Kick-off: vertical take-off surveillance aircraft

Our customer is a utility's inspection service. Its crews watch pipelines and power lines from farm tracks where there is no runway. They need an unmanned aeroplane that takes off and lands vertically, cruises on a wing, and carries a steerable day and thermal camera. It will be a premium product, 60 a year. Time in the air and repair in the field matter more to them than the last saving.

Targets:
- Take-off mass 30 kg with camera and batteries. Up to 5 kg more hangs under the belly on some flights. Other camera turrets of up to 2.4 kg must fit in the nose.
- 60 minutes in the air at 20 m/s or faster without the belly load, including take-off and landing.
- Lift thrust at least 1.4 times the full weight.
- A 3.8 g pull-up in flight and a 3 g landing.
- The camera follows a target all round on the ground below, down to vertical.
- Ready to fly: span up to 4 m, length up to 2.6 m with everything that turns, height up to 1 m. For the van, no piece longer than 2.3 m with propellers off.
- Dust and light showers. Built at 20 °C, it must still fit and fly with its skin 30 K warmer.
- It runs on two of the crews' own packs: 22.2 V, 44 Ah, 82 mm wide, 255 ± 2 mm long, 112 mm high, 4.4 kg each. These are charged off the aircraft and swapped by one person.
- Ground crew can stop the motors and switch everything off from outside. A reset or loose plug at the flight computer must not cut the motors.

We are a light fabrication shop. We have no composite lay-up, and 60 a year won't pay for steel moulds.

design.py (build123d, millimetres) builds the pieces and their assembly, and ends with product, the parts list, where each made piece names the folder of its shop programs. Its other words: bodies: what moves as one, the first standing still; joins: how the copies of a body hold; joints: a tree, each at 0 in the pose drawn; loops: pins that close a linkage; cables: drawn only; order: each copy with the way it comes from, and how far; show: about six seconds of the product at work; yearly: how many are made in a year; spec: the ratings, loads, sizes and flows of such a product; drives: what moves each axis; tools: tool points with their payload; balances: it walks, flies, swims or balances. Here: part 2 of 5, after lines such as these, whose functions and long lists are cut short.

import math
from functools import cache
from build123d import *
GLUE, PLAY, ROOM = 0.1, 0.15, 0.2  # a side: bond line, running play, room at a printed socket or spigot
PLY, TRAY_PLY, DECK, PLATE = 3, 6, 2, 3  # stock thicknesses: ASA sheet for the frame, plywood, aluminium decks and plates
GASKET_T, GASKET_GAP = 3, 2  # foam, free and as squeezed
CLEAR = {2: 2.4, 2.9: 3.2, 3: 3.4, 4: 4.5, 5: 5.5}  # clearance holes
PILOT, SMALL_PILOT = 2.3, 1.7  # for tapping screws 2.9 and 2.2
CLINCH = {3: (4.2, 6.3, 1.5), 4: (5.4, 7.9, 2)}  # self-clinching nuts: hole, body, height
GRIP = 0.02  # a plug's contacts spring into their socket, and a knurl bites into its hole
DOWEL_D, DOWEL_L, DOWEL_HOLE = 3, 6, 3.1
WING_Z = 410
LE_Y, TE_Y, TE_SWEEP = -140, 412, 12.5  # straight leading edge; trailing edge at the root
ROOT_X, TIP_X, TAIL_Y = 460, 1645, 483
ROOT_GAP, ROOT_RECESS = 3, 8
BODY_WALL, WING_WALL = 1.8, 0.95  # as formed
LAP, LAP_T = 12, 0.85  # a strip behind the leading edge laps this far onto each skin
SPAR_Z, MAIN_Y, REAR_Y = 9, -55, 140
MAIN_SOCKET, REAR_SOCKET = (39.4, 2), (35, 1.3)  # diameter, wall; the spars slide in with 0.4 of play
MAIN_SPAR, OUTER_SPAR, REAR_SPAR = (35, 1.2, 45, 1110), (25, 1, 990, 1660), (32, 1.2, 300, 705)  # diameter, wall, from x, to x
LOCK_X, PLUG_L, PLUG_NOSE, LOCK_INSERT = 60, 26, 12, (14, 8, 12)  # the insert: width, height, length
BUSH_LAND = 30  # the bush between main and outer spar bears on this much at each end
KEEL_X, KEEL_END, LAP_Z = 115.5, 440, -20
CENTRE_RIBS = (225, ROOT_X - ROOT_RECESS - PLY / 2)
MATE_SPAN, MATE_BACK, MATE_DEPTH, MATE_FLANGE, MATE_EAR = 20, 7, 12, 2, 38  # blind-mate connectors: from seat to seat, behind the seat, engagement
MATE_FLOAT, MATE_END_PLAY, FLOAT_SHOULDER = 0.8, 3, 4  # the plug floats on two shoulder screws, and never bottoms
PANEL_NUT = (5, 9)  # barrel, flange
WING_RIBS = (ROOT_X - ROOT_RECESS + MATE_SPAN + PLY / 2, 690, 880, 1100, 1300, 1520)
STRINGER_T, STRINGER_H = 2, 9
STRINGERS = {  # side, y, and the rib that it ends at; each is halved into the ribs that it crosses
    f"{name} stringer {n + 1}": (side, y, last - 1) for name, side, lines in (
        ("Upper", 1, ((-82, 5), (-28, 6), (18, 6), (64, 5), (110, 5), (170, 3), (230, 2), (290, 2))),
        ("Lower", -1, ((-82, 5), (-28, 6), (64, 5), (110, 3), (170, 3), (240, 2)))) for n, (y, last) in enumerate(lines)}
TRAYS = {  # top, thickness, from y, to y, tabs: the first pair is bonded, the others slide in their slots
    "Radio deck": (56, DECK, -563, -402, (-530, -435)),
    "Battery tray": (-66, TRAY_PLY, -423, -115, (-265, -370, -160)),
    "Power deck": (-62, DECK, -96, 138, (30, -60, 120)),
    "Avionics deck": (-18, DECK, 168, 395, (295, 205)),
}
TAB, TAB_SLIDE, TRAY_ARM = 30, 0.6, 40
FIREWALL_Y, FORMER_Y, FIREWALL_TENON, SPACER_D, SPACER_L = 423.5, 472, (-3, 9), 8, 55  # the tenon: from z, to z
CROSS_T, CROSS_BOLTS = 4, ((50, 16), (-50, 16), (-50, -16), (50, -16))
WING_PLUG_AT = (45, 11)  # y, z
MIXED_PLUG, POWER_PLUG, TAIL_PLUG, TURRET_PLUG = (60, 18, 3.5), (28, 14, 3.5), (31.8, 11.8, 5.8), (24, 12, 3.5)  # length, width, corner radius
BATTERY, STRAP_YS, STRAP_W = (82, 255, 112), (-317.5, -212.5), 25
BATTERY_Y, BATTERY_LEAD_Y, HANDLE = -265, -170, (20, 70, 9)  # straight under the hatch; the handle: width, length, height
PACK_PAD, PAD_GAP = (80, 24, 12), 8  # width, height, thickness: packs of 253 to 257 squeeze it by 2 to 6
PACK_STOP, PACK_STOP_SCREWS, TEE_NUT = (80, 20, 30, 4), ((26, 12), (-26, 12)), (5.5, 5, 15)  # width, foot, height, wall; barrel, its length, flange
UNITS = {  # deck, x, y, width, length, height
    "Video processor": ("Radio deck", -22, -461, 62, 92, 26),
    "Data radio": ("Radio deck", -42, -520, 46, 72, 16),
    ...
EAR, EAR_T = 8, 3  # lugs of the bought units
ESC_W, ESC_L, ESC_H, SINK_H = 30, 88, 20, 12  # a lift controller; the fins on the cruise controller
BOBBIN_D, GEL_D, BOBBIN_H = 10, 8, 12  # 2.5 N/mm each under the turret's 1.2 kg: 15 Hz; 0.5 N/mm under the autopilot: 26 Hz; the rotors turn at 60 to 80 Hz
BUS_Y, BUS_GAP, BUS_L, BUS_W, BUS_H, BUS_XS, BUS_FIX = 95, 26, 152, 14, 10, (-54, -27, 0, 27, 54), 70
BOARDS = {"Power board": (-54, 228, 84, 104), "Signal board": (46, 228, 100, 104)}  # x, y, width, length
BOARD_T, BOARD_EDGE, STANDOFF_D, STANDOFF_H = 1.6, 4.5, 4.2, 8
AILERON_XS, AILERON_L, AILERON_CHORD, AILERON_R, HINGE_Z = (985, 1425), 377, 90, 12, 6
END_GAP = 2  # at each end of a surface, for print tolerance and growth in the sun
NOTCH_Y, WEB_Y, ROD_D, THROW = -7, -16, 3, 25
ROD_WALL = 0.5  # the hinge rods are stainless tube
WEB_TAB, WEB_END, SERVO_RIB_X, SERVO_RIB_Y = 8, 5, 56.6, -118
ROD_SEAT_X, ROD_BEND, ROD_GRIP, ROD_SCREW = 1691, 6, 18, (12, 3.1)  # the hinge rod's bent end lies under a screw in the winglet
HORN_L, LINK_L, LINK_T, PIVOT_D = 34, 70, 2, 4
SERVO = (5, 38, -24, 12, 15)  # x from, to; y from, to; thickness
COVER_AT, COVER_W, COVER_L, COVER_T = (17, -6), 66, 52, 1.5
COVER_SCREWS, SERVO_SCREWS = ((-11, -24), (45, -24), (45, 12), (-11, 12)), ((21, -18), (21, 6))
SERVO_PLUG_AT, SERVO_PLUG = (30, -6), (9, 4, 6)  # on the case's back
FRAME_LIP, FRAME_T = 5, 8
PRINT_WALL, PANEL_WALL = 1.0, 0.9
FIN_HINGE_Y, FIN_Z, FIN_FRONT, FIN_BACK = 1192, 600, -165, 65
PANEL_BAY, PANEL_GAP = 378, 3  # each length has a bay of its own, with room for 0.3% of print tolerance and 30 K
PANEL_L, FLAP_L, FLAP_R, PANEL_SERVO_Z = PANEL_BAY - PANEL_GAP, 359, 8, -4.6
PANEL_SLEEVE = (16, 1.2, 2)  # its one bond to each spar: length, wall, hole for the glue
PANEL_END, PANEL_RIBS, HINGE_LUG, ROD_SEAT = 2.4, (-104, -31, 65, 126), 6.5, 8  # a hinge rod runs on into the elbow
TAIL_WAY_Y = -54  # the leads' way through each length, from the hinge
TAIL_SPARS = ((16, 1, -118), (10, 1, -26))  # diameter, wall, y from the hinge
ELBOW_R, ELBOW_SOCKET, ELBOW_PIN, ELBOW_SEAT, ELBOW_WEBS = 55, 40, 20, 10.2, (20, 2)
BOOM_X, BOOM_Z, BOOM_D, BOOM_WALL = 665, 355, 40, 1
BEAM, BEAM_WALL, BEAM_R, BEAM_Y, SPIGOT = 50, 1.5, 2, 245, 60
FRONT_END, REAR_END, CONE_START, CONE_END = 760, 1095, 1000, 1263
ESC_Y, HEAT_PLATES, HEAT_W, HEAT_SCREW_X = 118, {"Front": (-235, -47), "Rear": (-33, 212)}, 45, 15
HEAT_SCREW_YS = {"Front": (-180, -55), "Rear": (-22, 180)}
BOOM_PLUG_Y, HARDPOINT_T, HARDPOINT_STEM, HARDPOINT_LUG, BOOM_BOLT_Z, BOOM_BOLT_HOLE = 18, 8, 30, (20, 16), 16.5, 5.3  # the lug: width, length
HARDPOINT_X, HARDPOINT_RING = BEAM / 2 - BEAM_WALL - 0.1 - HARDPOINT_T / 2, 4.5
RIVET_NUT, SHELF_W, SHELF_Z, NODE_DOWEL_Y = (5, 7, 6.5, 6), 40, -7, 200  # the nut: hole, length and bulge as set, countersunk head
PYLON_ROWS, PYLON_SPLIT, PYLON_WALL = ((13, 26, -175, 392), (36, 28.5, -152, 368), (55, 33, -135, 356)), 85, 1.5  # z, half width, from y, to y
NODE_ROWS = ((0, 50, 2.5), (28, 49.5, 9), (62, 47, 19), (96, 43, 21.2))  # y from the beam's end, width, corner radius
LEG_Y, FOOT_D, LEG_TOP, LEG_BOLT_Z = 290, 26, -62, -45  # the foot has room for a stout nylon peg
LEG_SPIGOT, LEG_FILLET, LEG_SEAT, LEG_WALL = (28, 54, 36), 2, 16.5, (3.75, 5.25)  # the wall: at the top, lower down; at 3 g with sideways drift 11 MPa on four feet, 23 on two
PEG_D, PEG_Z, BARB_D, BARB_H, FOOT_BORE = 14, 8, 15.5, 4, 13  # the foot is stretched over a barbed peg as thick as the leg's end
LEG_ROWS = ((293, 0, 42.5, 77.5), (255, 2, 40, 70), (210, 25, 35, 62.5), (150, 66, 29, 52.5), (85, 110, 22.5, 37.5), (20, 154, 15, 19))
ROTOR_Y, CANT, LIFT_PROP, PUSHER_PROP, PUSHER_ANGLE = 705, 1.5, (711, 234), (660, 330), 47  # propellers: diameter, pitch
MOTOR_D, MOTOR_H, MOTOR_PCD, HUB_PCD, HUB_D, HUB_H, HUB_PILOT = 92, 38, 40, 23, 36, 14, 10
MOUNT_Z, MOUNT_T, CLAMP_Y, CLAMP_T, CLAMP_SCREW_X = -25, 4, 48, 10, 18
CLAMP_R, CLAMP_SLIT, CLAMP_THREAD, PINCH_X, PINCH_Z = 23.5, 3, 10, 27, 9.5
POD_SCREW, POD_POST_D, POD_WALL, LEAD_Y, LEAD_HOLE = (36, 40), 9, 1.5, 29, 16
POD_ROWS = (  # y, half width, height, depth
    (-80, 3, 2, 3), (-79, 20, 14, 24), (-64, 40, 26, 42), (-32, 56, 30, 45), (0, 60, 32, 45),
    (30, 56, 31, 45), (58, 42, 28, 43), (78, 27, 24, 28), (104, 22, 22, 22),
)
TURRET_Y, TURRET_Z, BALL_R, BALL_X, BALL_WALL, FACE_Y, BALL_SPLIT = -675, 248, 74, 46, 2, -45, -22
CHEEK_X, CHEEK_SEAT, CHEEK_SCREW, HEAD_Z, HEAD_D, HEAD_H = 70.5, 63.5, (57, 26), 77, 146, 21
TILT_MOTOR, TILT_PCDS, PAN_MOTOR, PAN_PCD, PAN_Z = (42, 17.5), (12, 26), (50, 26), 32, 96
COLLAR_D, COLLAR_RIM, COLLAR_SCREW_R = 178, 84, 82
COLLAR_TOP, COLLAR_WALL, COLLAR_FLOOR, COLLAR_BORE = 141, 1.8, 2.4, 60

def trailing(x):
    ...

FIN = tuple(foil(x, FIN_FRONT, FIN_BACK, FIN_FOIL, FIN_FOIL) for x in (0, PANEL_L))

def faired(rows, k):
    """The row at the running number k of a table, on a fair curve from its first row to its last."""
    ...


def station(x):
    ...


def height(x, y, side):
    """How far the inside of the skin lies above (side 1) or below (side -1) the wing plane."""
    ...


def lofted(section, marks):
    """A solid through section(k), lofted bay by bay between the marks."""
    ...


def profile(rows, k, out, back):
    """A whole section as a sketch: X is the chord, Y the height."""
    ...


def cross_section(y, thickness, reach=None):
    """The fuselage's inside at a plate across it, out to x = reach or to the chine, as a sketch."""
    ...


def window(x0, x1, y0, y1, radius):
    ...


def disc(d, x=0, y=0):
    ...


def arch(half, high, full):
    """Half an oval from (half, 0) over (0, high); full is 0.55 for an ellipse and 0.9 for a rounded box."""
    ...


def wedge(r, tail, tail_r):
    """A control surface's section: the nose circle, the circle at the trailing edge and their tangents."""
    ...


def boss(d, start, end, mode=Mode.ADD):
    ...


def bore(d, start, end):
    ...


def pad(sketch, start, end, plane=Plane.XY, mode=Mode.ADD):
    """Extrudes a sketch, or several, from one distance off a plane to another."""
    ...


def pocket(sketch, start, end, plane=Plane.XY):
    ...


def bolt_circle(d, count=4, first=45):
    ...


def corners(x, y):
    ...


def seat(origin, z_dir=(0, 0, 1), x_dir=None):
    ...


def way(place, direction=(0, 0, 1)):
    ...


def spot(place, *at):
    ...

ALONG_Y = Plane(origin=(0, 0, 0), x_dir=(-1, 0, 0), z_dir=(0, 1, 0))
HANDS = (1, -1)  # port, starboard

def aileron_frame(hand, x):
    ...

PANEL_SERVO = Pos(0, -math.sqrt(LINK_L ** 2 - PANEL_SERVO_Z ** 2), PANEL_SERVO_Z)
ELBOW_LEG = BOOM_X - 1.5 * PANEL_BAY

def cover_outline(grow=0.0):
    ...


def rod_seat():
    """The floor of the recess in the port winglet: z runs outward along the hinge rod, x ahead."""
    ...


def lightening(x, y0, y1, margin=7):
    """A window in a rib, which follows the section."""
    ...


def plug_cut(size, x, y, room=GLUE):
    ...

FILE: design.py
def unit_place(name):
    """Where a unit stands on its deck; those in the nose lie across it."""
    on, x, y, *_ = UNITS[name]
    return Pos(x, y) * Rot(0, 0, 90 * (on == "Radio deck"))


def ear_holes(name):
    reach = (UNITS[name][4] + EAR) / 2
    return [tuple(spot(unit_place(name), dx, s * reach))[:2] for s in HANDS for dx in ((-15, 15) if name == "Autopilot" else (0,))]


def deck_nuts(name):
    return [at for unit, (on, *_) in UNITS.items() if on == name for at in ear_holes(unit)] + BUS_SCREWS * (name == "Power deck")


def board_place(name):
    return Pos(*BOARDS[name][:2])


def board_holes(name):
    """In the board's own frame."""
    return corners(*(size / 2 - BOARD_EDGE for size in BOARDS[name][2:]))


STANDOFFS = [tuple(spot(board_place(name), *at))[:2] for name in BOARDS for at in board_holes(name)]
BUS_SCREWS = [(hand * (BUS_L / 2 + 8), BUS_Y) for hand in HANDS]
STRAP_X = BATTERY[0] + 1
PACK_STOPS = [Pos(0, BATTERY_Y - BATTERY[1] / 2 - PAD_GAP) * Rot(0, 0, 180), Pos(0, BATTERY_Y + BATTERY[1] / 2)]
TEE_NUTS = [tuple(spot(place, *at))[:2] for place in PACK_STOPS for at in PACK_STOP_SCREWS]
TRAY_WINDOWS = {  # from x, to x, from y, to y
    "Radio deck": [(-70, -14, -540, -500), (28, 68, -540, -500), (-62, 18, -486, -436), (42, 104, -486, -414), (-104, -84, -500, -414), (-72, 30, -428, -412)],
    "Battery tray": [(a, b, c, d) for a, b in ((-68, -6), (6, 68)) for c, d in ((-350, -285), (-245, -180))],
    "Power deck": [*((*sorted((hand * a, hand * b)), c, d) for hand in HANDS for a, b, c, d in ((62, 102, -84, -30), (28, 52, -74, -36))),
                   (-18, 18, -84, -22), (-36, -4, 2, 34), (10, 34, -12, 60), (76, 104, -12, 70), (-72, 72, 72, 122), (-92, -44, -2, 38), (42, 68, -2, 38)],
    "Avionics deck": [(-90, -18, 189, 267), (2, 90, 189, 267), (-12, 30, 286, 400), (-100, -68, 286, 330), (-66, -18, 304, 366), (40, 96, 298, 328), (40, 78, 338, 372)],
}


def make_tray(name):
    _, thickness, front, back, tabs = TRAYS[name]
    half, wall = KEEL_X - PLY / 2 - GLUE, FIREWALL_Y - PLATE / 2
    tail = [(half, 320), (80, back), (40, wall - 10), (40, wall), (TAB / 2, wall), (TAB / 2, wall + PLATE)] if name == "Avionics deck" else [(half, back)]
    with BuildPart() as tray:
        with BuildSketch():
            if name == "Battery tray":  # as wide as the packs, so that the straps go round both; three arms reach the keels
                add([window(0.5 - STRAP_X, STRAP_X - 0.5, tabs[1] - TRAY_ARM / 2, tabs[2] + TRAY_ARM / 2, 1), window(-PACK_STOP[0] / 2, PACK_STOP[0] / 2, front, back, 4)])
                with Locations([(0, y) for y in tabs]):
                    Rectangle(2 * half, TRAY_ARM)
            else:
                Polygon((-half, front), (half, front), *tail, *((-x, y) for x, y in tail[::-1]), align=None)
            with Locations([(0, y) for y in tabs]):
                Rectangle(2 * KEEL_X + PLY, TAB)
            add([window(*bay, 6) for bay in TRAY_WINDOWS[name]], mode=Mode.SUBTRACT)
        extrude(amount=thickness / 2, both=True)
        with Locations(deck_nuts(name) or TEE_NUTS):
            Hole((CLINCH[3] if deck_nuts(name) else TEE_NUT)[0] / 2)
        if name == "Avionics deck":
            with Locations(STANDOFFS):
                Hole(STANDOFF_D / 2)
    return tray.part


def make_pack_stop():
    """Stays on the tray: the packs are pushed into the front one's pad, and drop down the rear one's ramp. Its face is y = 0."""
    width, foot, high, wall = PACK_STOP
    with BuildPart() as stop:
        with BuildSketch(Plane.YZ):
            Polygon((0, 0), (foot, 0), (foot, wall), (wall + 1, high), (2.5, high), (0, high - 6), align=None)
        extrude(amount=width / 2, both=True)
        for hand in HANDS:
            pocket(window(*sorted((hand * 1.5, hand * (width / 2 - 3))), wall - 0.5, foot + 5, 2), wall, high)
        with Locations(PACK_STOP_SCREWS):
            Hole(CLEAR[4] / 2)
    return stop.part


def make_pack_pad():
    """At its free thickness."""
    width, high, thickness = PACK_PAD
    with BuildPart() as foam:
        pad(window(-width / 2, width / 2, 0, high, 2), 0, thickness, FRONT)
    return foam.part


def make_firewall():
    """Carries the pusher: it is tenoned through both keels, and bears on the avionics deck's end."""
    with BuildPart() as firewall:
        with BuildSketch():
            add(cross_section(FIREWALL_Y, PLATE, KEEL_X - PLY / 2 - GLUE))
            with Locations((0, sum(FIREWALL_TENON) / 2)):
                Rectangle(2 * KEEL_X + PLY, FIREWALL_TENON[1] - FIREWALL_TENON[0])
            with Locations((0, TRAYS["Avionics deck"][0] - DECK / 2)):
                Rectangle(TAB + 2 * GLUE, DECK + 2 * GLUE + 0.1, mode=Mode.SUBTRACT)
            add([window(-38, 38, -10, 44, 12), window(-32, 32, -42, -28, 6), *(window(hand * 76 - 14, hand * 76 + 14, -8, 14, 8) for hand in HANDS)], mode=Mode.SUBTRACT)
        extrude(amount=PLATE / 2, both=True)
        with Locations(CROSS_BOLTS):
            Hole(CLINCH[4][0] / 2)
    return firewall.part


def make_tail_former():
    """Holds the shells' open end in shape, and steadies the motor's spacers."""
    with BuildPart() as former:
        with BuildSketch():
            add(cross_section(FORMER_Y, PLY, 96))
            add([window(-40, 40, -24, 34, 14), *(disc(16, hand * 67, 3) for hand in HANDS)], mode=Mode.SUBTRACT)
        extrude(amount=PLY / 2, both=True)
        with Locations(CROSS_BOLTS):
            Hole(SPACER_D / 2 + GLUE)
    return former.part


def make_motor_cross():
    with BuildPart() as cross:
        with BuildSketch():
            Circle(27)
            for x, y in CROSS_BOLTS[:2]:
                SlotCenterPoint((0, 0), (x, y), 12)
            Circle(9, mode=Mode.SUBTRACT)
        extrude(amount=CROSS_T / 2, both=True)
        with Locations([*CROSS_BOLTS, *bolt_circle(MOTOR_PCD)]):
            Hole(CLEAR[4] / 2)
    return cross.part


def web_front(x):
    """Where the rear web's front face crosses the station x."""
    return trailing(x) - (AILERON_CHORD - WEB_Y + PLY / 2) / math.cos(math.radians(TE_SWEEP))


def stringer_edge(name, x):
    """How far a stringer's outer edge lies from the wing plane."""
    side, y, _ = STRINGERS[name]
    return min(height(x, y + s * STRINGER_T / 2, side) for s in HANDS) - GLUE


def notch(at, width, side, floor):
    """A slot in a flat piece, open toward the upper (side 1) or lower skin."""
    return Face(Wire.make_rect(width, 20, Plane((at, floor + side * 10, 0))))


def make_rib(x):
    """The second wing rib is bonded to the spars; all others slide on their tubes, so that the ASA skins can grow in the sun."""
    face, root, wing, outer = x + PLY / 2, x in (CENTRE_RIBS[1], WING_RIBS[0]), x > ROOT_X, x > WING_RIBS[0]
    back = trailing(face) - 22 if x < REAR_SPAR[3] else web_front(face) - GLUE
    main, rear = (MAIN_SPAR if x < MAIN_SPAR[3] else OUTER_SPAR, REAR_SPAR) if wing else (MAIN_SOCKET, REAR_SOCKET)
    room, margin = GLUE if x == WING_RIBS[1] else PLAY, 9 if wing else 6
    with BuildPart() as rib:
        with BuildSketch():
            add(profile(*station(face), -GLUE, back))
            add(disc(main[0] + 2 * room, MAIN_Y, SPAR_Z), mode=Mode.SUBTRACT)
            add(lightening(face, *((-118, MAIN_Y - 33) if x > CENTRE_RIBS[0] else (-250, MAIN_Y - 33)), 6), mode=Mode.SUBTRACT)
            if x < REAR_SPAR[3]:
                add([disc(rear[0] + 2 * room, REAR_Y, SPAR_Z), lightening(face, REAR_Y + (40 if outer else 28), back - (105 if outer else 80), margin)], mode=Mode.SUBTRACT)
            if root:
                y, z = WING_PLUG_AT
                add([plug_cut(MIXED_PLUG, y, z, ROOM + MATE_FLOAT * wing), *(disc(PANEL_NUT[0], y + s * MATE_EAR, z) for s in HANDS)], mode=Mode.SUBTRACT)
                add([lightening(face, MAIN_Y + 27, y - MATE_EAR - 9, margin), lightening(face, y + MATE_EAR + 9, REAR_Y - 25, margin)], mode=Mode.SUBTRACT)
            else:
                add(lightening(face, MAIN_Y + 30, min(REAR_Y - 26, back - 12), margin), mode=Mode.SUBTRACT)
            if outer:
                split(bisect_by=Plane.YZ.offset(LE_Y + LAP + 0.5))
            if wing:
                add([notch(y, STRINGER_T + 2 * GLUE, side, side * (stringer_edge(name, x) - STRINGER_H / 2 - GLUE))
                     for name, (side, y, last) in STRINGERS.items() if x < WING_RIBS[last]], mode=Mode.SUBTRACT)
        extrude(amount=PLY / 2, both=True)
    return rib.part


def make_stringer(name):
    """Keeps a skin from buckling between the ribs, and spaces and clocks these on the spar. X is x, Y is z."""
    side, y, last = STRINGERS[name]
    start, end = ROOT_X + ROOT_GAP + 1, WING_RIBS[last] - PLY / 2 - GLUE
    xs = [start + (end - start) * i / 6 for i in range(7)]
    crossings = [(x, PLY + 2 * GLUE) for x in WING_RIBS[:last]] + [(BOOM_X, SHELF_W + 1)] * (side < 0 and MAIN_Y < y < REAR_Y)
    with BuildPart() as stringer:
        with BuildSketch():
            with BuildLine():
                edges = [Spline([(x, side * (stringer_edge(name, x) - depth)) for x in xs]) for depth in (0, STRINGER_H)]
                for t in (0, 1):
                    Line(edges[0] @ t, edges[1] @ t)
            make_face()
            add([notch(x, width, -side, side * (stringer_edge(name, x) - STRINGER_H / 2 + GLUE)) for x, width in crossings], mode=Mode.SUBTRACT)
        extrude(amount=STRINGER_T / 2, both=True)
    return stringer.part


def skin_line(place, xs):
    """The room between the wing's skins along a flat piece that stands on this place, as a sketch."""
    lines = []
    for side in (1, -1):
        faces = [[spot(place, x, 0, s * PLY / 2) for s in HANDS] for x in xs]
        lines.append(Edge.make_spline([(x, side * (min(height(p.X, p.Y, side) for p in both) - GLUE) - HINGE_Z) for x, both in zip(xs, faces)]))
    return Face(Wire([*lines, *(Edge.make_line(lines[0] @ t, lines[1] @ t) for t in (0, 1))]))


def rib_pairs(reach):
    """The places of two ribs for each control surface, square to its hinge."""
    return [aileron_frame(1, x) * seat((s * reach, 0, 0), (1, 0, 0), (0, 1, 0)) for x in AILERON_XS for s in (-1, 1)]


HINGE_RIB_X = AILERON_L / 2 + END_GAP + PLY / 2
HINGE_RIBS, SERVO_RIBS = rib_pairs(HINGE_RIB_X), rib_pairs(SERVO_RIB_X)
WEB_PLACE = aileron_frame(1, AILERON_XS[0]) * seat((-HINGE_RIB_X - PLY / 2 - WEB_END, WEB_Y, 0), (0, -1, 0), (1, 0, 0))
WEB_L = (HINGE_RIBS[-1].position - HINGE_RIBS[0].position).length + PLY + 2 * WEB_END


def make_hinge_rib(n):
    front = WEB_Y + PLY / 2 + GLUE
    with BuildPart() as rib:
        with BuildSketch():
            add(skin_line(HINGE_RIBS[n], [front + i * (AILERON_CHORD - 10 - front) / 6 for i in range(7)]))
            with Locations((WEB_Y + PLY / 2, 0)):
                Rectangle(2 * PLY, WEB_TAB)
            Circle(ROD_D / 2 + PLAY, mode=Mode.SUBTRACT)
        extrude(amount=PLY / 2, both=True)
    return rib.part


def make_servo_rib(n):
    """Stands beside a servo's frame, and takes its torque into the rear web and both skins."""
    place, back = SERVO_RIBS[n], WEB_Y - PLY / 2 - GLUE
    slant, x = math.cos(math.radians(TE_SWEEP)), place.position.X
    crossings = [(name, (y - place.position.Y) / slant) for name, (side, y, last) in STRINGERS.items() if side > 0 and x < WING_RIBS[last]]
    with BuildPart() as rib:
        with BuildSketch():
            add(skin_line(place, [SERVO_RIB_Y + i * (back - SERVO_RIB_Y) / 6 for i in range(7)]))
            with Locations((WEB_Y - PLY / 2, 0)):
                Rectangle(2 * PLY, WEB_TAB)
            add([notch(at, STRINGER_T + 1.2, 1, stringer_edge(name, spot(place, at).X) - STRINGER_H - ROOM - HINGE_Z) for name, at in crossings if SERVO_RIB_Y < at < back], mode=Mode.SUBTRACT)
            with Locations((back - 38, 2)):
                SlotOverall(56, 12, mode=Mode.SUBTRACT)
        extrude(amount=PLY / 2, both=True)
    return rib.part


def make_rear_web():
    """Its mortises set the hinge ribs and the servo ribs."""
    with BuildPart() as web:
        with BuildSketch():
            add(skin_line(WEB_PLACE, [i * WEB_L / 6 for i in range(7)]))
            with Locations([((WEB_PLACE.inverse() * place).position.X, 0) for place in HINGE_RIBS + SERVO_RIBS]):
                Rectangle(PLY + 2 * GLUE, WEB_TAB + 2 * GLUE, mode=Mode.SUBTRACT)
        extrude(amount=PLY / 2, both=True)
    return web.part


ROD_START = seat(spot(HINGE_RIBS[0], 0, 0, -PLY / 2 - 3), way(HINGE_RIBS[0]), rod_seat().x_dir)
ROD_RUN = round((rod_seat().origin - ROD_START.position).length - ROD_D / 2 - GLUE - ROD_BEND, 1)


def make_aileron_rod():
    """Carries both surfaces of a wing; it is drawn out through the winglet by its bent end."""
    with BuildPart() as rod:
        with BuildLine(Plane.XZ):
            FilletPolyline((0, 0), (0, ROD_RUN + ROD_BEND), (ROD_GRIP, ROD_RUN + ROD_BEND), radius=ROD_BEND)
        with BuildSketch():
            Circle(ROD_D / 2)
            Circle(ROD_D / 2 - ROD_WALL, mode=Mode.SUBTRACT)
        sweep()
    return rod.part


HARDPOINT_FOOT = BOOM_Z + BEAM / 2 - WING_Z - SPAR_Z


def make_hardpoint(d):
    """One of a pair on a spar of this diameter: its shoulders seat on the beam, and its lug is screwed to the beam's side wall."""
    ring, stem, (lug, end) = d / 2 + HARDPOINT_RING, HARDPOINT_STEM / 2, (HARDPOINT_LUG[0] / 2, HARDPOINT_FOOT - HARDPOINT_LUG[1])
    half = [(ring - 0.5, -4), (stem, HARDPOINT_FOOT), (lug, HARDPOINT_FOOT), (lug, end + 4), (lug - 3, end)]
    with BuildPart() as hardpoint:
        with BuildSketch():
            Circle(ring)
            Polygon(*((-x, y) for x, y in half), *half[::-1], align=None)
            Circle(d / 2 + GLUE, mode=Mode.SUBTRACT)
            with Locations((0, (HARDPOINT_FOOT - d / 2) / 2 - 1)):
                SlotOverall(18, 10, mode=Mode.SUBTRACT)
        extrude(amount=HARDPOINT_T / 2, both=True)
        with Locations((0, HARDPOINT_FOOT + BOOM_BOLT_Z - BEAM / 2)):
            Hole(5 / 2)
    return hardpoint.part


def make_plug_shelf():
    """Its tongues space each pair of hardpoints; it takes the push on the boom's plug."""
    tongue, top = HARDPOINT_X - HARDPOINT_T / 2 - GLUE, SPAR_Z - SHELF_Z - TRAY_PLY / 2
    front, back = (y + s * (math.sqrt((d / 2) ** 2 - top ** 2) + 0.3) for y, s, d in ((MAIN_Y, 1, MAIN_SPAR[0]), (REAR_Y, -1, REAR_SPAR[0])))
    with BuildPart() as shelf:
        with BuildSketch():
            add([window(-tongue, tongue, round(front, 1), round(back, 1), 1), window(-SHELF_W / 2, SHELF_W / 2, MAIN_Y + 24, REAR_Y - 24, 3)])
            add([boom_plug_window(ROOM + MATE_FLOAT), *(disc(PANEL_NUT[0], *at) for at in BOOM_PLUG_SCREWS)], mode=Mode.SUBTRACT)
        extrude(amount=TRAY_PLY / 2, both=True)
    return shelf.part


FIN_FOOT = FIN_Z - PANEL_BAY / 2 - BOOM_Z
FIN_SPAR_FEET = (-BOOM_D / 2 + 1, 25)
FIN_SPAR_TOP = FIN_FOOT + PANEL_BAY + ELBOW_SOCKET
TAIL_SPAR_L = 3 * PANEL_BAY + 2 * ELBOW_SOCKET
TUBE_START = BEAM_Y - SPIGOT
POD_HOLES = [(LEAD_HOLE, ROTOR_Y - LEAD_Y - TUBE_START, False), *((DOWEL_HOLE, y - TUBE_START, False) for y in (NODE_DOWEL_Y, ROTOR_Y - CLAMP_Y, ROTOR_Y + CLAMP_Y))]
TUBES = {  # diameter, wall, length, cross holes: diameter, from the tube's start, through both walls
    "Main socket": (*MAIN_SOCKET, 2 * ROOT_X, [(CLEAR[5], ROOT_X + hand * LOCK_X, False) for hand in HANDS]),
    "Rear socket": (*REAR_SOCKET, 2 * ROOT_X, []),
    "Main spar": (*MAIN_SPAR[:2], MAIN_SPAR[3] - MAIN_SPAR[2], [(CLEAR[5], LOCK_X - MAIN_SPAR[2], False)]),
    "Outer spar": (*OUTER_SPAR[:2], OUTER_SPAR[3] - OUTER_SPAR[2], []),
    "Rear spar": (*REAR_SPAR[:2], REAR_SPAR[3] - REAR_SPAR[2], []),
    "Front boom tube": (BOOM_D, BOOM_WALL, FRONT_END - TUBE_START, POD_HOLES),
    "Rear boom tube": (BOOM_D, BOOM_WALL, REAR_END - TUBE_START, [*POD_HOLES, (TAIL_SPARS[0][0] + 2 * GLUE, FIN_HINGE_Y + TAIL_SPARS[0][2] - TUBE_START, True)]),
    "Fin spar": (*TAIL_SPARS[0][:2], FIN_SPAR_TOP - FIN_SPAR_FEET[0], [(CLEAR[3], FIN_FOOT + PANEL_BAY + ELBOW_PIN - FIN_SPAR_FEET[0], True)]),
    "Fin stay": (*TAIL_SPARS[1][:2], FIN_SPAR_TOP - FIN_SPAR_FEET[1], []),
    "Tailplane spar": (*TAIL_SPARS[0][:2], TAIL_SPAR_L, [(CLEAR[3], z, True) for z in (ELBOW_SOCKET - ELBOW_PIN, TAIL_SPAR_L - ELBOW_SOCKET + ELBOW_PIN)]),
    "Tailplane stay": (*TAIL_SPARS[1][:2], TAIL_SPAR_L, []),
    "Tail hinge rod": (ROD_D, ROD_WALL, PANEL_BAY + ROD_SEAT, []),
    "Elevator hinge rod": (ROD_D, ROD_WALL, 3 * PANEL_BAY + 2 * ROD_SEAT, []),
}


def make_tube(name):
    d, wall, length, holes = TUBES[name]
    with BuildPart() as tube:
        with BuildSketch():
            Circle(d / 2)
            Circle(d / 2 - wall, mode=Mode.SUBTRACT)
        extrude(amount=length)
        for size, z, through in holes:
            bore(size, (d, 0, z), (-d * through, 0, z))
    return tube.part


LOCK_SEAT = MAIN_SPAR[0] / 2 - MAIN_SPAR[1]


def make_spar_nose(spar):
    """Leads a spar into its socket."""
    r, shank = spar[0] / 2 - 0.1, spar[0] / 2 - spar[1] - ROOM
    with BuildPart() as nose:
        with BuildSketch(Plane.XZ):
            Polygon((r - 6.5, -PLUG_NOSE), (r - 5, -PLUG_NOSE), (r, -1), (r, 0), (shank, 0), (shank, PLUG_L - 1), (shank - 0.6, PLUG_L), (shank - 1.6, PLUG_L), (shank - 1.6, -1), align=None)
        revolve(axis=Axis.Z)
    return nose.part


def make_spar_plug():
    """The main spar's nose also has a pocket that keeps the lock insert from turning; it bears none of the screw's pull."""
    z, (width, high, length) = LOCK_X - MAIN_SPAR[2], LOCK_INSERT
    floor = LOCK_SEAT - high - GLUE
    with BuildPart() as plug:
        add(make_spar_nose(MAIN_SPAR))
        with BuildSketch(Plane.XY.offset(z - length / 2 - 2)):
            Circle(LOCK_SEAT - 0.7)
            split(bisect_by=Plane.YZ.offset(floor - 2))
        extrude(amount=length + 4)
        with Locations((floor, 0, z)):
            Box(2 * high, width + 2 * PLAY, length + 2 * PLAY, align=(Align.MIN, Align.CENTER, Align.CENTER), mode=Mode.SUBTRACT)
        bore(CLEAR[5], (0, 0, z), (LOCK_SEAT, 0, z))
    return plug.part


def make_lock_insert():
    """A stainless saddle nut that fits the main spar's bore: the lock screw clamps socket and spar between its head and this, metal to metal."""
    width, high, length = LOCK_INSERT
    with BuildPart() as insert:
        with BuildSketch():
            Circle(LOCK_SEAT)
            with Locations((LOCK_SEAT, 0)):
                Rectangle(2 * high, width, mode=Mode.INTERSECT)
        extrude(amount=length / 2, both=True)
        bore(5, (0, 0, 0), (LOCK_SEAT + 1, 0, 0))
    return insert.part


def make_spar_bush():
    with BuildPart() as bush:
        with BuildSketch():
            Circle(MAIN_SPAR[0] / 2 - MAIN_SPAR[1] - ROOM)
            Circle(OUTER_SPAR[0] / 2 + ROOM, mode=Mode.SUBTRACT)
        extrude(amount=MAIN_SPAR[3] - OUTER_SPAR[2])
        chamfer(bush.edges().filter_by(GeomType.CIRCLE), 0.6)
        pocket(disc(MAIN_SPAR[0]) - disc(OUTER_SPAR[0] + 3), BUSH_LAND, MAIN_SPAR[3] - OUTER_SPAR[2] - BUSH_LAND)
    return bush.part


# ---------------------------------------------------------------- control surfaces
HORN_ROOT = (8, 30, 2)  # from y, to y, top


def make_flap(length, r, tail):
    """A hollow control surface, turning on a rod through its nose."""
    tail_r, share = 0.8, 0.8
    room = wedge(r - PANEL_WALL, Vector(tail) * share, r + (tail_r - r) * share - PANEL_WALL)
    with BuildPart() as flap:
        pad(wedge(r, tail, tail_r), -length / 2, length / 2, Plane.YZ)
        for hand in HANDS:
            pocket(room, *sorted((hand * 4.5, hand * (length / 2 - 2))), Plane.YZ)
            boss(ROD_D + 4, (hand * (length / 2 - 10), 0, 0), (hand * (length / 2 - 1), 0, 0))
            for share in (0.2, 0.38):
                bore(r * (1.1 - share), (hand * (length / 2 - 3), tail[0] * share, tail[1] * share), (hand * length, tail[0] * share, tail[1] * share))
        bore(ROD_D + 2 * PLAY, (-length, 0, 0), (length, 0, 0))
        pocket(Face(Wire.make_rect(PLATE + 2 * ROOM, HORN_ROOT[1] - HORN_ROOT[0] + 2 * ROOM, Plane((0, sum(HORN_ROOT[:2]) / 2, 0)))), -2 * r, HORN_ROOT[2] + GLUE)
    return flap.part


def make_aileron():
    return make_flap(AILERON_L, AILERON_R, (AILERON_CHORD, -HINGE_Z))


def make_tail_flap():
    return make_flap(FLAP_L, FLAP_R, (FIN_BACK - 1, 0))


def make_horn():
    front, back, top = HORN_ROOT
    with BuildPart() as horn:
        with BuildSketch():
            Polygon((front, top), (front, -13), (-3.5, -HORN_L + 2.5), (3, -HORN_L - 3.3), (back, -12), (back, top), align=None)
            with Locations((0, -HORN_L)):
                Circle(5)
        extrude(amount=PLATE / 2, both=True)
        with Locations((0, -HORN_L)):
            Hole(3 / 2)
    return horn.part


def make_link():
    with BuildPart() as link:
        with BuildSketch():
            SlotCenterToCenter(LINK_L, 5)
            with GridLocations(LINK_L, 1, 2, 1):
                Circle(4.5)
        extrude(amount=LINK_T / 2, both=True)
        with GridLocations(LINK_L, 1, 2, 1):
            Hole(PIVOT_D / 2)
    return link.part


def make_pivot_screw():
    with BuildPart() as pivot:
        boss(7, (0, 0, LINK_T + 2 * PLAY), (0, 0, LINK_T + 2 * PLAY + 2))
        boss(PIVOT_D - 0.05, (0, 0, 0), (0, 0, LINK_T + 2 * PLAY))
        boss(3, (0, 0, -PLATE), (0, 0, 0))
    return pivot.part


def make_servo_case():
    x0, x1, y0, y1, thickness = SERVO
    with BuildPart() as case:
        pad(window(x0, x1, y0, y1, 2), -thickness / 2, thickness / 2)
        boss(12, (x0 - 2, 0, 0), (x0, 0, 0))
        bore(6.1, (x0 - 2, 0, 0), (x0 + 8, 0, 0))
        for x, y in SERVO_SCREWS:
            bore(3, (x, y, -thickness / 2), (x, y, 6 - thickness / 2))
        pocket(Pos(*SERVO_PLUG_AT) * servo_plug_outline(-0.8), thickness / 2 - 4.5, thickness / 2)
    return case.part


def servo_plug_outline(grow):
    w, l = (size / 2 + grow for size in SERVO_PLUG[:2])
    return window(-w, w, -l, l, 0.5)


def make_servo_plug():
    with BuildPart() as plug:
        pad(servo_plug_outline(0), 0, SERVO_PLUG[2])
        pad(servo_plug_outline(GRIP - 0.8), -4, 0)
    return plug.part


def make_servo_arm():
    with BuildPart() as arm:
        pad(wedge(5.5, (0, -HORN_L), 4), -PLATE / 2, PLATE / 2, Plane.YZ)
        boss(9, (0, 0, 0), (SERVO[0] - 2.1, 0, 0))
        boss(6, (0, 0, 0), (SERVO[0] + 7.9, 0, 0))
        bore(3, (-PLATE, 0, -HORN_L), (PLATE, 0, -HORN_L))
    return arm.part


def make_servo_cover():
    with BuildPart() as cover:
        with BuildSketch():
            add(cover_outline())
            RectangleRounded(PLATE + 2, 26, 1, mode=Mode.SUBTRACT)
        extrude(amount=COVER_T / 2, both=True)
        with Locations([*COVER_SCREWS, *SERVO_SCREWS]):
            Hole(CLEAR[3] / 2)
    return cover.part


def servo_bay():
    return window(-6, SERVO[1] + 2, SERVO[2] - 3, SERVO[3] + 3, 3)


def make_servo_frame():
    """Lies on the lower skin; its two flanges span from one servo rib to the other."""
    half, (front, back) = SERVO_RIB_X - PLY / 2 - GLUE, (COVER_AT[1] + s * (COVER_L / 2 + FRAME_LIP) for s in (-1, 1))
    with BuildPart() as frame:
        pad(window(-half, half, front, back, 1), 0, FRAME_T + 2)
        pocket(window(1.2 - half, half - 1.2, front + 1.6, back - 1.6, 2), 1.6, FRAME_T + 2)
        pocket([servo_bay(), window(5 - half, COVER_AT[0] - COVER_W / 2 - FRAME_LIP, front + 6, back - 6, 3)], 0, 2)
        for x, y in COVER_SCREWS:
            boss(8, (x, y, 0), (x, y, FRAME_T + 1))
            bore(PILOT, (x, y, 0), (x, y, FRAME_T + 1))
    return frame.part


# ---------------------------------------------------------------- tail
def fin_section(out=0.0, back=FIN_BACK - 3):
    return profile(FIN, 0, out, back)


def tail_sockets(room):
    return [disc(d + 2 * room, y) for d, _, y in TAIL_SPARS]


def tail_way():
    length, width, radius = (TAIL_PLUG[0] / 2 + GLUE, TAIL_PLUG[1] / 2 + GLUE, TAIL_PLUG[2] + GLUE)
    return window(TAIL_WAY_Y - length, TAIL_WAY_Y + length, -width, width, radius)


SERVO_SEAT = Plane(PANEL_SERVO.position).offset(-SERVO[4] / 2)

def make_tail_shell():
    """One of the five equal lengths that make both fins and the tailplane, with a servo's seat and a hinge lug at each end.

    It is bonded to the spars only in the two sleeves near its middle, and slides on them everywhere else.
    """
    sleeve_x, (sleeve_l, sleeve_wall, glue_hole) = PANEL_RIBS[1], PANEL_SLEEVE
    glue_holes = [(sleeve_x, y) for _, _, y in TAIL_SPARS]
    inside, lugs, web = PANEL_L / 2 - PANEL_END, PANEL_L / 2 - HINGE_LUG, -FLAP_R - 1.5
    walls = [-inside, *(x + s * PRINT_WALL / 2 for x in PANEL_RIBS for s in (-1, 1)), inside]
    with BuildPart(mode=Mode.PRIVATE) as rooms:
        for start, end in zip(walls[::2], walls[1::2]):
            pad(fin_section(-PANEL_WALL, web - PANEL_WALL), start, end, Plane.YZ)
        pocket(cover_outline(3), -5, 1.6, SERVO_SEAT)
        pocket([disc(7, *at) for at in COVER_SCREWS], 0, FRAME_T + 1, SERVO_SEAT)
        pocket(tail_sockets(ROOM + sleeve_wall), sleeve_x - sleeve_l / 2, sleeve_x + sleeve_l / 2, Plane.YZ)
        pocket([disc(glue_hole + 2 * sleeve_wall, *at) for at in glue_holes], -20, 0)
    with BuildPart() as shell:
        for outline in (fin_section(0, 0), disc(2 * FLAP_R - 1)):
            pad(outline, -PANEL_L / 2, PANEL_L / 2, Plane.YZ)
        add(rooms.part, mode=Mode.SUBTRACT)
        pocket([window(web, 20, 1.5 - FLAP_R, FLAP_R - 1.5, 1), window(web + 3, 20, -20, 20, 1)], -lugs, lugs, Plane.YZ)
        pocket([*tail_sockets(ROOM), tail_way(), disc(ROD_D + 2 * PLAY), disc(12, -143)], -PANEL_L / 2, PANEL_L / 2, Plane.YZ)
        for start, end in ((-PANEL_L / 2, PANEL_RIBS[1] + 2), (PANEL_RIBS[2] - 2, PANEL_L / 2)):
            pocket(window(-104, -76, -8, 8, 6), start, end, Plane.YZ)
        pocket([disc(glue_hole, *at) for at in glue_holes], -20, 0)
        pocket(cover_outline(0.3), -10, 0, SERVO_SEAT)
        pocket([servo_bay(), *(disc(PILOT, *at) for at in COVER_SCREWS)], -1, FRAME_T + 2, SERVO_SEAT)
    return shell.part


def make_elbow():
    """Joins a fin (toward +x) to the tailplane (toward -x); the bend's centre is the origin, and z halves the bend."""
    leg = ELBOW_LEG - ELBOW_R
    down, across = (Plane(Vector(s, 0, 1).normalized() * ELBOW_R, (0, 1, 0), (s, 0, -1)) for s in (1, -1))
    with BuildPart() as elbow:
        revolve(down * fin_section(), Axis((0, 0, 0), (0, -1, 0)), 90)
        for end in (down, across):
            pad(fin_section(), 0, leg, end)
        room = fin_section(-PRINT_WALL, FIN_BACK - 14)
        revolve(down * room, Axis((0, 0, 0), (0, -1, 0)), 90, mode=Mode.SUBTRACT)
        for end in (down, across):
            with BuildSketch(mode=Mode.PRIVATE) as bays:
                add(room)
                for (d, _, y), web in zip(TAIL_SPARS, ELBOW_WEBS):
                    with Locations((y, 0)):
                        Rectangle(web, 40, mode=Mode.SUBTRACT)
                        Circle(d / 2 + 1.8, mode=Mode.SUBTRACT)
            pocket(list(bays.faces()), 0, leg - 2, end)
            pocket([window(-104, -36, -7, 7, 5), disc(12, -144), disc(6, 14)], 0, leg, end)
            pad(disc(ROD_D + 5), leg - ROD_SEAT - 4, leg - 1, end)
            pocket(disc(ROD_D + 4 * ROOM), leg - ROD_SEAT - 2 * ROOM, leg, end)
            pocket(tail_sockets(ROOM), leg - ELBOW_SOCKET - 1, leg, end)
            pin = lambda y: end.from_local_coords((TAIL_SPARS[0][2], y, leg - ELBOW_PIN))
            bore(CLEAR[3], pin(-20), pin(20))
            out = 1 if end == down else -1
            bore(7.5, pin(ELBOW_SEAT * out), pin(20 * out))
            with BuildSketch(Plane(pin(-ELBOW_SEAT * out), end.z_dir, end.y_dir * -out)):
                RegularPolygon(2.75 + ROOM, 6, major_radius=False)
            extrude(amount=10, mode=Mode.SUBTRACT)
    return elbow.part


def make_tail_cone():
    """Closes a boom and carries its fin; the rudder's hinge rod stands on its top."""
    r, upright = BOOM_D / 2 + 2.5, Plane((0, FIN_HINGE_Y, 0), (0, 1, 0), (0, 0, 1))
    tail = lambda wall: ((r - wall, CONE_END - 120), (r - wall, CONE_END - 50), (r - 8.5 - wall, CONE_END - wall), (0, CONE_END - wall))
    with BuildPart() as cone:
        with BuildSketch():
            with BuildLine():
                Polyline((0, CONE_END), (0, CONE_START), (r - 1.3, CONE_START), (r, CONE_START + 20), tail(0)[0])
                Bezier(*tail(0))
            make_face()
        revolve(axis=Axis.Y)
        pad(fin_section(), 0, FIN_FOOT, upright)
        with BuildSketch():
            with BuildLine():
                Polyline(tail(1.5)[-1], (0, REAR_END + 3), (r - 1.5, REAR_END + 3), tail(1.5)[0])
                Bezier(*tail(1.5))
            make_face()
        revolve(axis=Axis.Y, mode=Mode.SUBTRACT)
        bore(BOOM_D + 2 * ROOM, (0, CONE_START, 0), (0, REAR_END, 0))
        bore(BOOM_D - 3, (0, REAR_END, 0), (0, REAR_END + 4, 0))
        with BuildSketch(mode=Mode.PRIVATE) as bays:
            add(fin_section(-1.2, FIN_BACK - 16))
            for d, _, y in TAIL_SPARS:
                with Locations((y, 0)):
                    Rectangle(d + 6, 40, mode=Mode.SUBTRACT)
        pocket(list(bays.faces()), r + 0.5, FIN_FOOT - 3, upright)
        pocket(window(-104, -38, -9, 9, 5), 0, FIN_FOOT, upright)
        pocket([disc(12, -143), disc(6, 14)], r + 4, FIN_FOOT, upright)
        for socket, foot in zip(tail_sockets(ROOM), FIN_SPAR_FEET):
            pocket(socket, foot, FIN_FOOT, upright)
    return cone.part


# ---------------------------------------------------------------- booms
def heat_screws(name):
    return [(hand * HEAT_SCREW_X, y) for y in HEAT_SCREW_YS[name] for hand in HANDS]


def esc_screws(name):
    return [(0, (ESC_Y if name == "Rear" else -ESC_Y) + s * (ESC_L + EAR) / 2) for s in HANDS]


def esc_windows():
    return [window(-ESC_W / 2 - 2, ESC_W / 2 + 2, y - ESC_L / 2 - EAR - 2, y + ESC_L / 2 + EAR + 2, 4) for y in (-ESC_Y, ESC_Y)]


def mate_outline(room=0.0, flange=False):
    """The body of a blind-mate connector, or its flange; its length lies along X."""
    x, y, radius = (MATE_EAR + 6, MIXED_PLUG[1] / 2 + 2, 5) if flange else (MIXED_PLUG[0] / 2, MIXED_PLUG[1] / 2, MIXED_PLUG[2])
    return window(-x - room, x + room, -y - room, y + room, radius)


def boom_plug_window(room=ROOM, flange=False):
    return Pos(0, BOOM_PLUG_Y) * Rot(0, 0, 90) * mate_outline(room, flange)


MATE_SCREWS = [(s * MATE_EAR, 0) for s in HANDS]
BOOM_PLUG_SCREWS = [(0, BOOM_PLUG_Y + s * MATE_EAR) for s in HANDS]


def lug_slots():
    """In the beam's top, against its side walls; their round corners pilot the hardpoints' lugs."""
    wide, long = HARDPOINT_T / 2 + ROOM, HARDPOINT_LUG[0] / 2 + 1.3
    return [Pos(s * HARDPOINT_X, y) * window(-wide, wide, -long, long, 2.1) for y in (MAIN_Y, REAR_Y) for s in HANDS]


BOOM_BOLTS = [(y, BOOM_BOLT_Z) for y in (MAIN_Y, REAR_Y)]  # through each side wall


def make_beam():
    half = BEAM / 2
    with BuildPart() as beam:
        with BuildSketch(Plane.XZ):
            RectangleRounded(BEAM, BEAM, BEAM_R)
            RectangleRounded(BEAM - 2 * BEAM_WALL, BEAM - 2 * BEAM_WALL, BEAM_R - BEAM_WALL, mode=Mode.SUBTRACT)
        extrude(amount=BEAM_Y, both=True)
        pocket(esc_windows(), -half, 0)
        pocket([boom_plug_window(), *lug_slots()], half - BEAM_WALL - 0.7, half)
        with Locations([Pos(*at, -half) * Rot(180, 0, 0) for name in HEAT_PLATES for at in heat_screws(name)] + [Pos(*at, half) for at in BOOM_PLUG_SCREWS]):
            CounterSinkHole(RIVET_NUT[0] / 2, RIVET_NUT[3] / 2, 2 * BEAM_WALL, 90)
        pocket([disc(BOOM_BOLT_HOLE, *at) for at in BOOM_BOLTS], -half, half, Plane.YZ)
    return beam.part


def make_heat_plate(name):
    with BuildPart() as plate:
        pad(window(-HEAT_W / 2, HEAT_W / 2, *HEAT_PLATES[name], 5), -PLATE / 2, PLATE / 2)
        with Locations(heat_screws(name)):
            Hole(CLEAR[3] / 2)
        with Locations(esc_screws(name)):
            Hole(3 / 2)
    return plate.part


def sleeve(grow=0.0):
    sections = [ALONG_Y.offset(BEAM_Y + y) * window(*(s * (w / 2 + grow) for s in (-1, 1, -1, 1)), r + grow) for y, w, r in NODE_ROWS]
    return Solid.make_loft([face.outer_wire() for face in sections])


def oval(y, z, thickness, chord):
    return Wire([Edge.make_ellipse(chord / 2, thickness / 2, Plane((0, y, z), (0, 1, 0), (0, 0, 1)))])


def leg_spigot(grow=0.0):
    w, l = (v / 2 + grow for v in LEG_SPIGOT[:2])
    return window(-w, w, LEG_Y - l, LEG_Y + l, 10 + grow)


def make_leg_node():
    """Joins a boom tube to the beam, and holds a leg; a dowel sets the tube's depth and clocks it."""
    inside, (_, _, thickness, chord) = BEAM / 2 - BEAM_WALL - ROOM, LEG_ROWS[0]
    with BuildPart() as node:
        add(sleeve())
        pad(window(-inside, inside, -inside, inside, 4), TUBE_START, BEAM_Y, ALONG_Y)
        chamfer(node.faces().sort_by(Axis.Y)[0].edges(), 0.8)
        add(Solid.make_loft([oval(LEG_Y, z, thickness + dx, chord + dy) for z, dx, dy in ((LEG_TOP, 0, 0), (-40, 0.5, 2.5), (-12, 1.5, 8.5))]))
        bore(BOOM_D + 2 * ROOM, (0, TUBE_START, 0), (0, 2 * BEAM_Y, 0))
        pocket([disc(7.5, *at) for at in bolt_circle(51)], TUBE_START, BEAM_Y + 8, ALONG_Y)
        bore(DOWEL_HOLE, (0, NODE_DOWEL_Y, -BEAM), (0, NODE_DOWEL_Y, 0))
        pocket(leg_spigot(ROOM), LEG_TOP, LEG_TOP + LEG_SPIGOT[2] + 1)
        loft([Plane.XY.offset(LEG_TOP + z) * leg_spigot(ROOM + LEG_FILLET - z) for z in (0, LEG_FILLET)], mode=Mode.SUBTRACT)
        bore(CLEAR[4], (-BEAM, LEG_Y, LEG_BOLT_Z), (BEAM, LEG_Y, LEG_BOLT_Z))
        bore(8, (LEG_SEAT, LEG_Y, LEG_BOLT_Z), (BEAM, LEG_Y, LEG_BOLT_Z))
        with BuildSketch(Plane((-LEG_SEAT, LEG_Y, LEG_BOLT_Z), (0, 1, 0), (-1, 0, 0))):
            RegularPolygon(3.5 + ROOM, 6, major_radius=False)
        extrude(amount=20, mode=Mode.SUBTRACT)
    return node.part


FOOT_Y = LEG_Y + LEG_ROWS[-1][1]


def make_leg():
    def section(k, wall):
        z, splay, thickness, chord = faired(LEG_ROWS, k)
        return oval(LEG_Y + splay, z - BOOM_Z, thickness - 2 * wall, chord - 2.4 * wall)

    last, (thin, thick) = len(LEG_ROWS) - 1, LEG_WALL
    with BuildPart() as leg:
        add(Solid.make_loft([section(last * i / 8, 0) for i in range(9)]))
        add(Solid.make_loft([section(0.2 + i / 2, thin + (thick - thin) * (i / 7) ** 2) for i in range(8)]), mode=Mode.SUBTRACT)
        pad(leg_spigot(), LEG_TOP, LEG_TOP + LEG_SPIGOT[2])
        fillet(leg.faces().filter_by(Plane.XY).sort_by(Axis.Z)[-2].inner_wires()[0].edges(), LEG_FILLET)
        chamfer(leg.faces().sort_by(Axis.Z)[-1].edges(), 1)
        pad(disc(PEG_D, 0, FOOT_Y), PEG_Z + BARB_H - BOOM_Z, LEG_ROWS[-1][0] - BOOM_Z)
        add(Solid.make_cone(FOOT_BORE / 2 - 0.5, BARB_D / 2, BARB_H, Plane((0, FOOT_Y, PEG_Z - BOOM_Z))))
        for dy in (-11, 11):
            bore(10, (0, LEG_Y + dy, LEG_TOP - 12), (0, LEG_Y + dy, 0))
        bore(CLEAR[4], (-BEAM, LEG_Y, LEG_BOLT_Z), (BEAM, LEG_Y, LEG_BOLT_Z))
    return leg.part


def make_foot():
    top = LEG_ROWS[-1][0] - FOOT_D / 2
    with BuildPart() as foot:
        Sphere(FOOT_D / 2)
        split(bisect_by=Plane.XY.offset(top), keep=Keep.BOTTOM)
        bore(FOOT_BORE, (0, 0, PEG_Z - FOOT_D / 2), (0, 0, top))
    return foot.part


def make_pylon(name):
    """The front or rear half of the fairing between beam and wing."""
    def ring(z, half, front, back, wall):
        edges = [*arch(half - wall, back - PYLON_SPLIT - 2 * wall, 0.75), *arch(half - wall, front - PYLON_SPLIT + 2 * wall, 0.92)]
        return Pos(0, PYLON_SPLIT, z) * Wire(edges)

    end = 1 if name == "Rear" else -1
    inboard = BOOM_X - PYLON_ROWS[-1][1]
    with BuildPart() as pylon:
        add(Solid.make_loft([ring(*row, 0) for row in PYLON_ROWS]))
        split(bisect_by=ALONG_Y.offset(PYLON_SPLIT + end * GLUE), keep=Keep.TOP if end > 0 else Keep.BOTTOM)
        room = Solid.make_loft([ring(*row, PYLON_WALL) for row in PYLON_ROWS])
        add(room.split(ALONG_Y.offset(PYLON_SPLIT + end * 2), Keep.TOP if end > 0 else Keep.BOTTOM), mode=Mode.SUBTRACT)
        pocket(Pos(0, WING_Z - BOOM_Z) * profile(*station(inboard), WING_WALL + 0.3, trailing(inboard) - 1), -BEAM, BEAM, Plane.YZ)
        pocket(window(-BEAM, BEAM, -BEAM_Y - 10, BEAM_Y + GLUE, 1), 0, BEAM / 2 + GLUE)
        if end > 0:
            add(sleeve(GLUE), mode=Mode.SUBTRACT)
            bore(BOOM_D + 2 * GLUE, (0, BEAM_Y, 0), (0, 2 * BEAM_Y, 0))
    return pylon.part


# ---------------------------------------------------------------- rotors
def clamp_outline():
    with BuildSketch() as outline:
        Circle(CLAMP_R)
        Polygon((-CLAMP_R, 0), (-CLAMP_R, MOUNT_Z), (PINCH_X + 4, MOUNT_Z), (PINCH_X + 4, PINCH_Z), (0, PINCH_Z), align=None)
        fillet([v for v in outline.vertices() if abs(v.Y - PINCH_Z) < 0.01 and v.X < PINCH_X], 3.2)
        Circle(BOOM_D / 2, mode=Mode.SUBTRACT)
    return outline.face()


CLAMP_TAPS = ((PINCH_X, -CLAMP_SLIT / 2, -1), (CLAMP_SCREW_X, MOUNT_Z, 1), (-CLAMP_SCREW_X, MOUNT_Z, 1))  # mouth, and the way along y
CLAMP_DOWEL_X = round(-(BOOM_D - BOOM_WALL) / 2 * math.sin(math.radians(CANT)), 2)


def make_tube_clamp():
    """A slit collar that a pinch screw draws shut on the boom; the motor plate is screwed to its foot, and a dowel there sets the rotor's cant."""
    with BuildPart() as clamp:
        pad(clamp_outline(), -CLAMP_T / 2, CLAMP_T / 2)
        with Locations((PINCH_X, 0)):
            Box(BOOM_D / 2, CLAMP_SLIT, CLAMP_T, mode=Mode.SUBTRACT)
        bore(CLEAR[3], (PINCH_X, 0, 0), (PINCH_X, PINCH_Z, 0))
        bore(DOWEL_D, (CLAMP_DOWEL_X, MOUNT_Z, 0), (CLAMP_DOWEL_X, 0, 0))
        for x, y, along in CLAMP_TAPS:
            bore(3, (x, y, 0), (x, y + along * CLAMP_THREAD, 0))
            bore(2.5, (x, y, 0), (x, y + along * (CLAMP_THREAD + 1.5), 0))
    return clamp.part


def make_grommet():
    """Guards a motor's lead where it leaves the boom tube; its groove starts at z = 0."""
    with BuildPart() as grommet:
        boss(LEAD_HOLE + 3, (0, 0, -1.5), (0, 0, 0))
        boss(LEAD_HOLE + 0.4, (0, 0, 0), (0, 0, 3))
        add(Solid.make_cone(LEAD_HOLE / 2 + 1.2, LEAD_HOLE / 2 - 0.5, 2, Plane((0, 0, 3))))
        Hole(11 / 2)
    return grommet.part


def make_motor_plate():
    with BuildPart() as plate:
        with BuildSketch():
            RectangleRounded(2 * POD_SCREW[0] + 9, 2 * CLAMP_Y + CLAMP_T, 17)
            with Locations((56, 0), (-56, 0)):
                Circle(34, mode=Mode.SUBTRACT)
            Circle(9, mode=Mode.SUBTRACT)
            with Locations((0, LEAD_Y), (0, -LEAD_Y)):
                RectangleRounded(30, 16, 6, mode=Mode.SUBTRACT)
        extrude(amount=MOUNT_T / 2, both=True)
        with Locations(bolt_circle(MOTOR_PCD)):
            Hole(CLEAR[4] / 2)
        with Locations([*corners(CLAMP_SCREW_X, CLAMP_Y), *corners(*POD_SCREW)]):
            Hole(CLEAR[3] / 2)
    return plate.part


@cache
def pod_body(side, wall):
    def section(k):
        y, half, up, down = faired(POD_ROWS, k)
        ahead, behind = faired(POD_ROWS, k - 0.01), faired(POD_ROWS, k + 0.01)
        inset = lambda i: wall * min(math.hypot(1, (behind[i] - ahead[i]) / (behind[0] - ahead[0])), 2.5)
        full = 0.6 if side > 0 else 0.56 + 0.3 * min(1, (down - POD_ROWS[-1][3]) / 15) * (y > 0) + 0.3 * (y <= 0)
        half, high = half - inset(1), side * ((up - inset(2)) if side > 0 else (down - inset(3)))
        foot = Wire.make_polygon([(half, 0), (half, -side * (1 + wall)), (-half, -side * (1 + wall)), (-half, 0)], close=False)
        return ALONG_Y.offset(y) * Wire([*arch(half, high, full), *foot.edges()])

    last = len(POD_ROWS) - 1
    return lofted(section, (1.4, *range(2, last), last - 0.6) if wall else (0.2, *range(1, last + 1)))


def make_pod(side, through):
    """The lid (side 1) or the bowl of a motor pod; at the rear the boom runs through it."""
    with BuildPart(mode=Mode.PRIVATE) as posts:  # they run on into the middle of the wall
        pad([disc(POD_POST_D, *at) for at in corners(*POD_SCREW)], *((0, 40) if side > 0 else (-60, MOUNT_Z - MOUNT_T)))
        add(pod_body(side, POD_WALL / 2), mode=Mode.INTERSECT)
    with BuildPart() as pod:
        add(pod_body(side, 0))
        add(pod_body(side, POD_WALL), mode=Mode.SUBTRACT)
        add(posts.part)
        if side > 0:
            pad([disc(POD_POST_D, *at) for at in corners(*POD_SCREW)], MOUNT_Z, 0)
            pocket(window(-100, 100, -100, 120, 1) - [disc(9.2, *at) for at in corners(*POD_SCREW)], -5, GLUE)
        else:
            split(bisect_by=Plane.XY.offset(-GLUE), keep=Keep.BOTTOM)
            bore(MOTOR_D + 4, (0, 0, -60), (0, 0, MOUNT_Z))
        for x, y in corners(*POD_SCREW):
            if side > 0:
                bore(6.4, (x, y, MOUNT_Z + 5), (x, y, 40))
                bore(CLEAR[2.9], (x, y, MOUNT_Z), (x, y, 0))
            else:
                bore(PILOT, (x, y, MOUNT_Z - MOUNT_T - 8), (x, y, MOUNT_Z))
        bore(BOOM_D + 0.6, (0, -120 * through, 0), (0, 120, 0))
    return pod.part


def make_motor_stator():
    with BuildPart() as stator:
        boss(64, (0, 0, 0), (0, 0, 7))
        boss(26, (0, 0, 7), (0, 0, 31))
        with BuildSketch(Plane.XY.offset(10)):
            with BuildSketch(mode=Mode.PRIVATE) as tooth:
                Rectangle(12, 8)
            Circle(28.5)
            with PolarLocations(33.5, 18):
                add(tooth.sketch)
        extrude(amount=17)
        bore(12.1, (0, 0, 2), (0, 0, 31))
        for x, y in bolt_circle(MOTOR_PCD):
            bore(4, (x, y, 0), (x, y, 7))
    return stator.part


def make_motor_bell():
    r = MOTOR_D / 2
    with BuildPart() as bell:
        with BuildSketch(Plane.XZ):
            Polygon((0, 2.1), (6, 2.1), (6, 31.1), (r - 5, 31.1), (r - 5, 5), (r, 5), (r, 31.5), (r - 4, 34), (HUB_D / 2, 35), (HUB_D / 2, MOTOR_H), (HUB_PILOT / 2, MOTOR_H),
                    (HUB_PILOT / 2, MOTOR_H + 7.5), (HUB_PILOT / 2 - 0.5, MOTOR_H + 8), (0, MOTOR_H + 8), align=None)
        revolve(axis=Axis.Z)
        pocket([disc(17, *at) for at in bolt_circle(62, 8, 0)], 30, MOTOR_H)
        pocket([disc(3, *at) for at in bolt_circle(HUB_PCD)], 30, MOTOR_H)
    return bell.part


BLADE_ROWS = ((0.03, 0.075, 0.42), (0.14, 0.12, 0.24), (0.3, 0.185, 0.13), (0.5, 0.175, 0.1), (0.7, 0.135, 0.09), (0.87, 0.09, 0.09), (1, 0.03, 0.1))  # radius, chord, thickness


def make_propeller(diameter, pitch, hand, chord=1.0):
    """Two blades on a hub; with hand 1 it turns right-handed about z and pushes toward -z."""
    def section(k):
        share, width, thickness = faired(BLADE_ROWS, k)
        r, c = share * diameter / 2, width * diameter / 2 * chord
        angle = math.degrees(math.atan(pitch / (2 * math.pi * max(r, 0.3 * diameter / 2)))) * min(1, share / 0.25)
        back = [(-0.38 * c, 0), (-0.38 * c, thickness * c), (0.1 * c, 1.1 * thickness * c / chord), (0.62 * c, 0.3)]
        face = [(-0.38 * c, 0), (-0.38 * c, -0.7 * thickness * c), (0.1 * c, -0.1 * thickness * c), (0.62 * c, -0.3)]
        wire = Wire([Edge.make_bezier(*back), Edge.make_line(back[-1], face[-1]), Edge.make_bezier(*face)])
        return Plane((r, 0, HUB_H / 2 + 2.5), (0, -1, 0), (1, 0, 0)) * wire.rotate(Axis.Z, -angle)

    with BuildPart() as propeller:
        boss(HUB_D, (0, 0, 0), (0, 0, HUB_H))
        blade = lofted(section, range(len(BLADE_ROWS)))
        add([blade, blade.rotate(Axis.Z, 180)])
        pocket([disc(HUB_PILOT + 0.05), *(disc(3.2, *at) for at in bolt_circle(HUB_PCD))], -1, HUB_H + 1)
        if hand < 0:
            mirror(about=Plane.XZ, mode=Mode.REPLACE)
    return propeller.part


def make_hub_plate():
    with BuildPart() as plate:
        with BuildSketch():
            Circle(HUB_D / 2 - 1)
            Circle(HUB_PILOT / 2, mode=Mode.SUBTRACT)
        extrude(amount=PLATE / 2, both=True)
        with Locations(bolt_circle(HUB_PCD)):
            Hole(CLEAR[3] / 2)
    return plate.part


# ---------------------------------------------------------------- turret
PAN_TOP = PAN_Z + PAN_MOTOR[1]
FLOOR_Z, LID_Z = PAN_TOP - BOBBIN_H, HEAD_Z + HEAD_H + GASKET_GAP
NOSE_DECK_Z = TURRET_Z + COLLAR_TOP - WING_Z
COLLAR_SCREWS = bolt_circle(2 * COLLAR_SCREW_R)
COLLAR_SEAT = COLLAR_TOP - 36
FRONT = Plane(origin=(0, 0, 0), x_dir=(1, 0, 0), z_dir=(0, -1, 0))  # X is x, Y is z, toward the nose
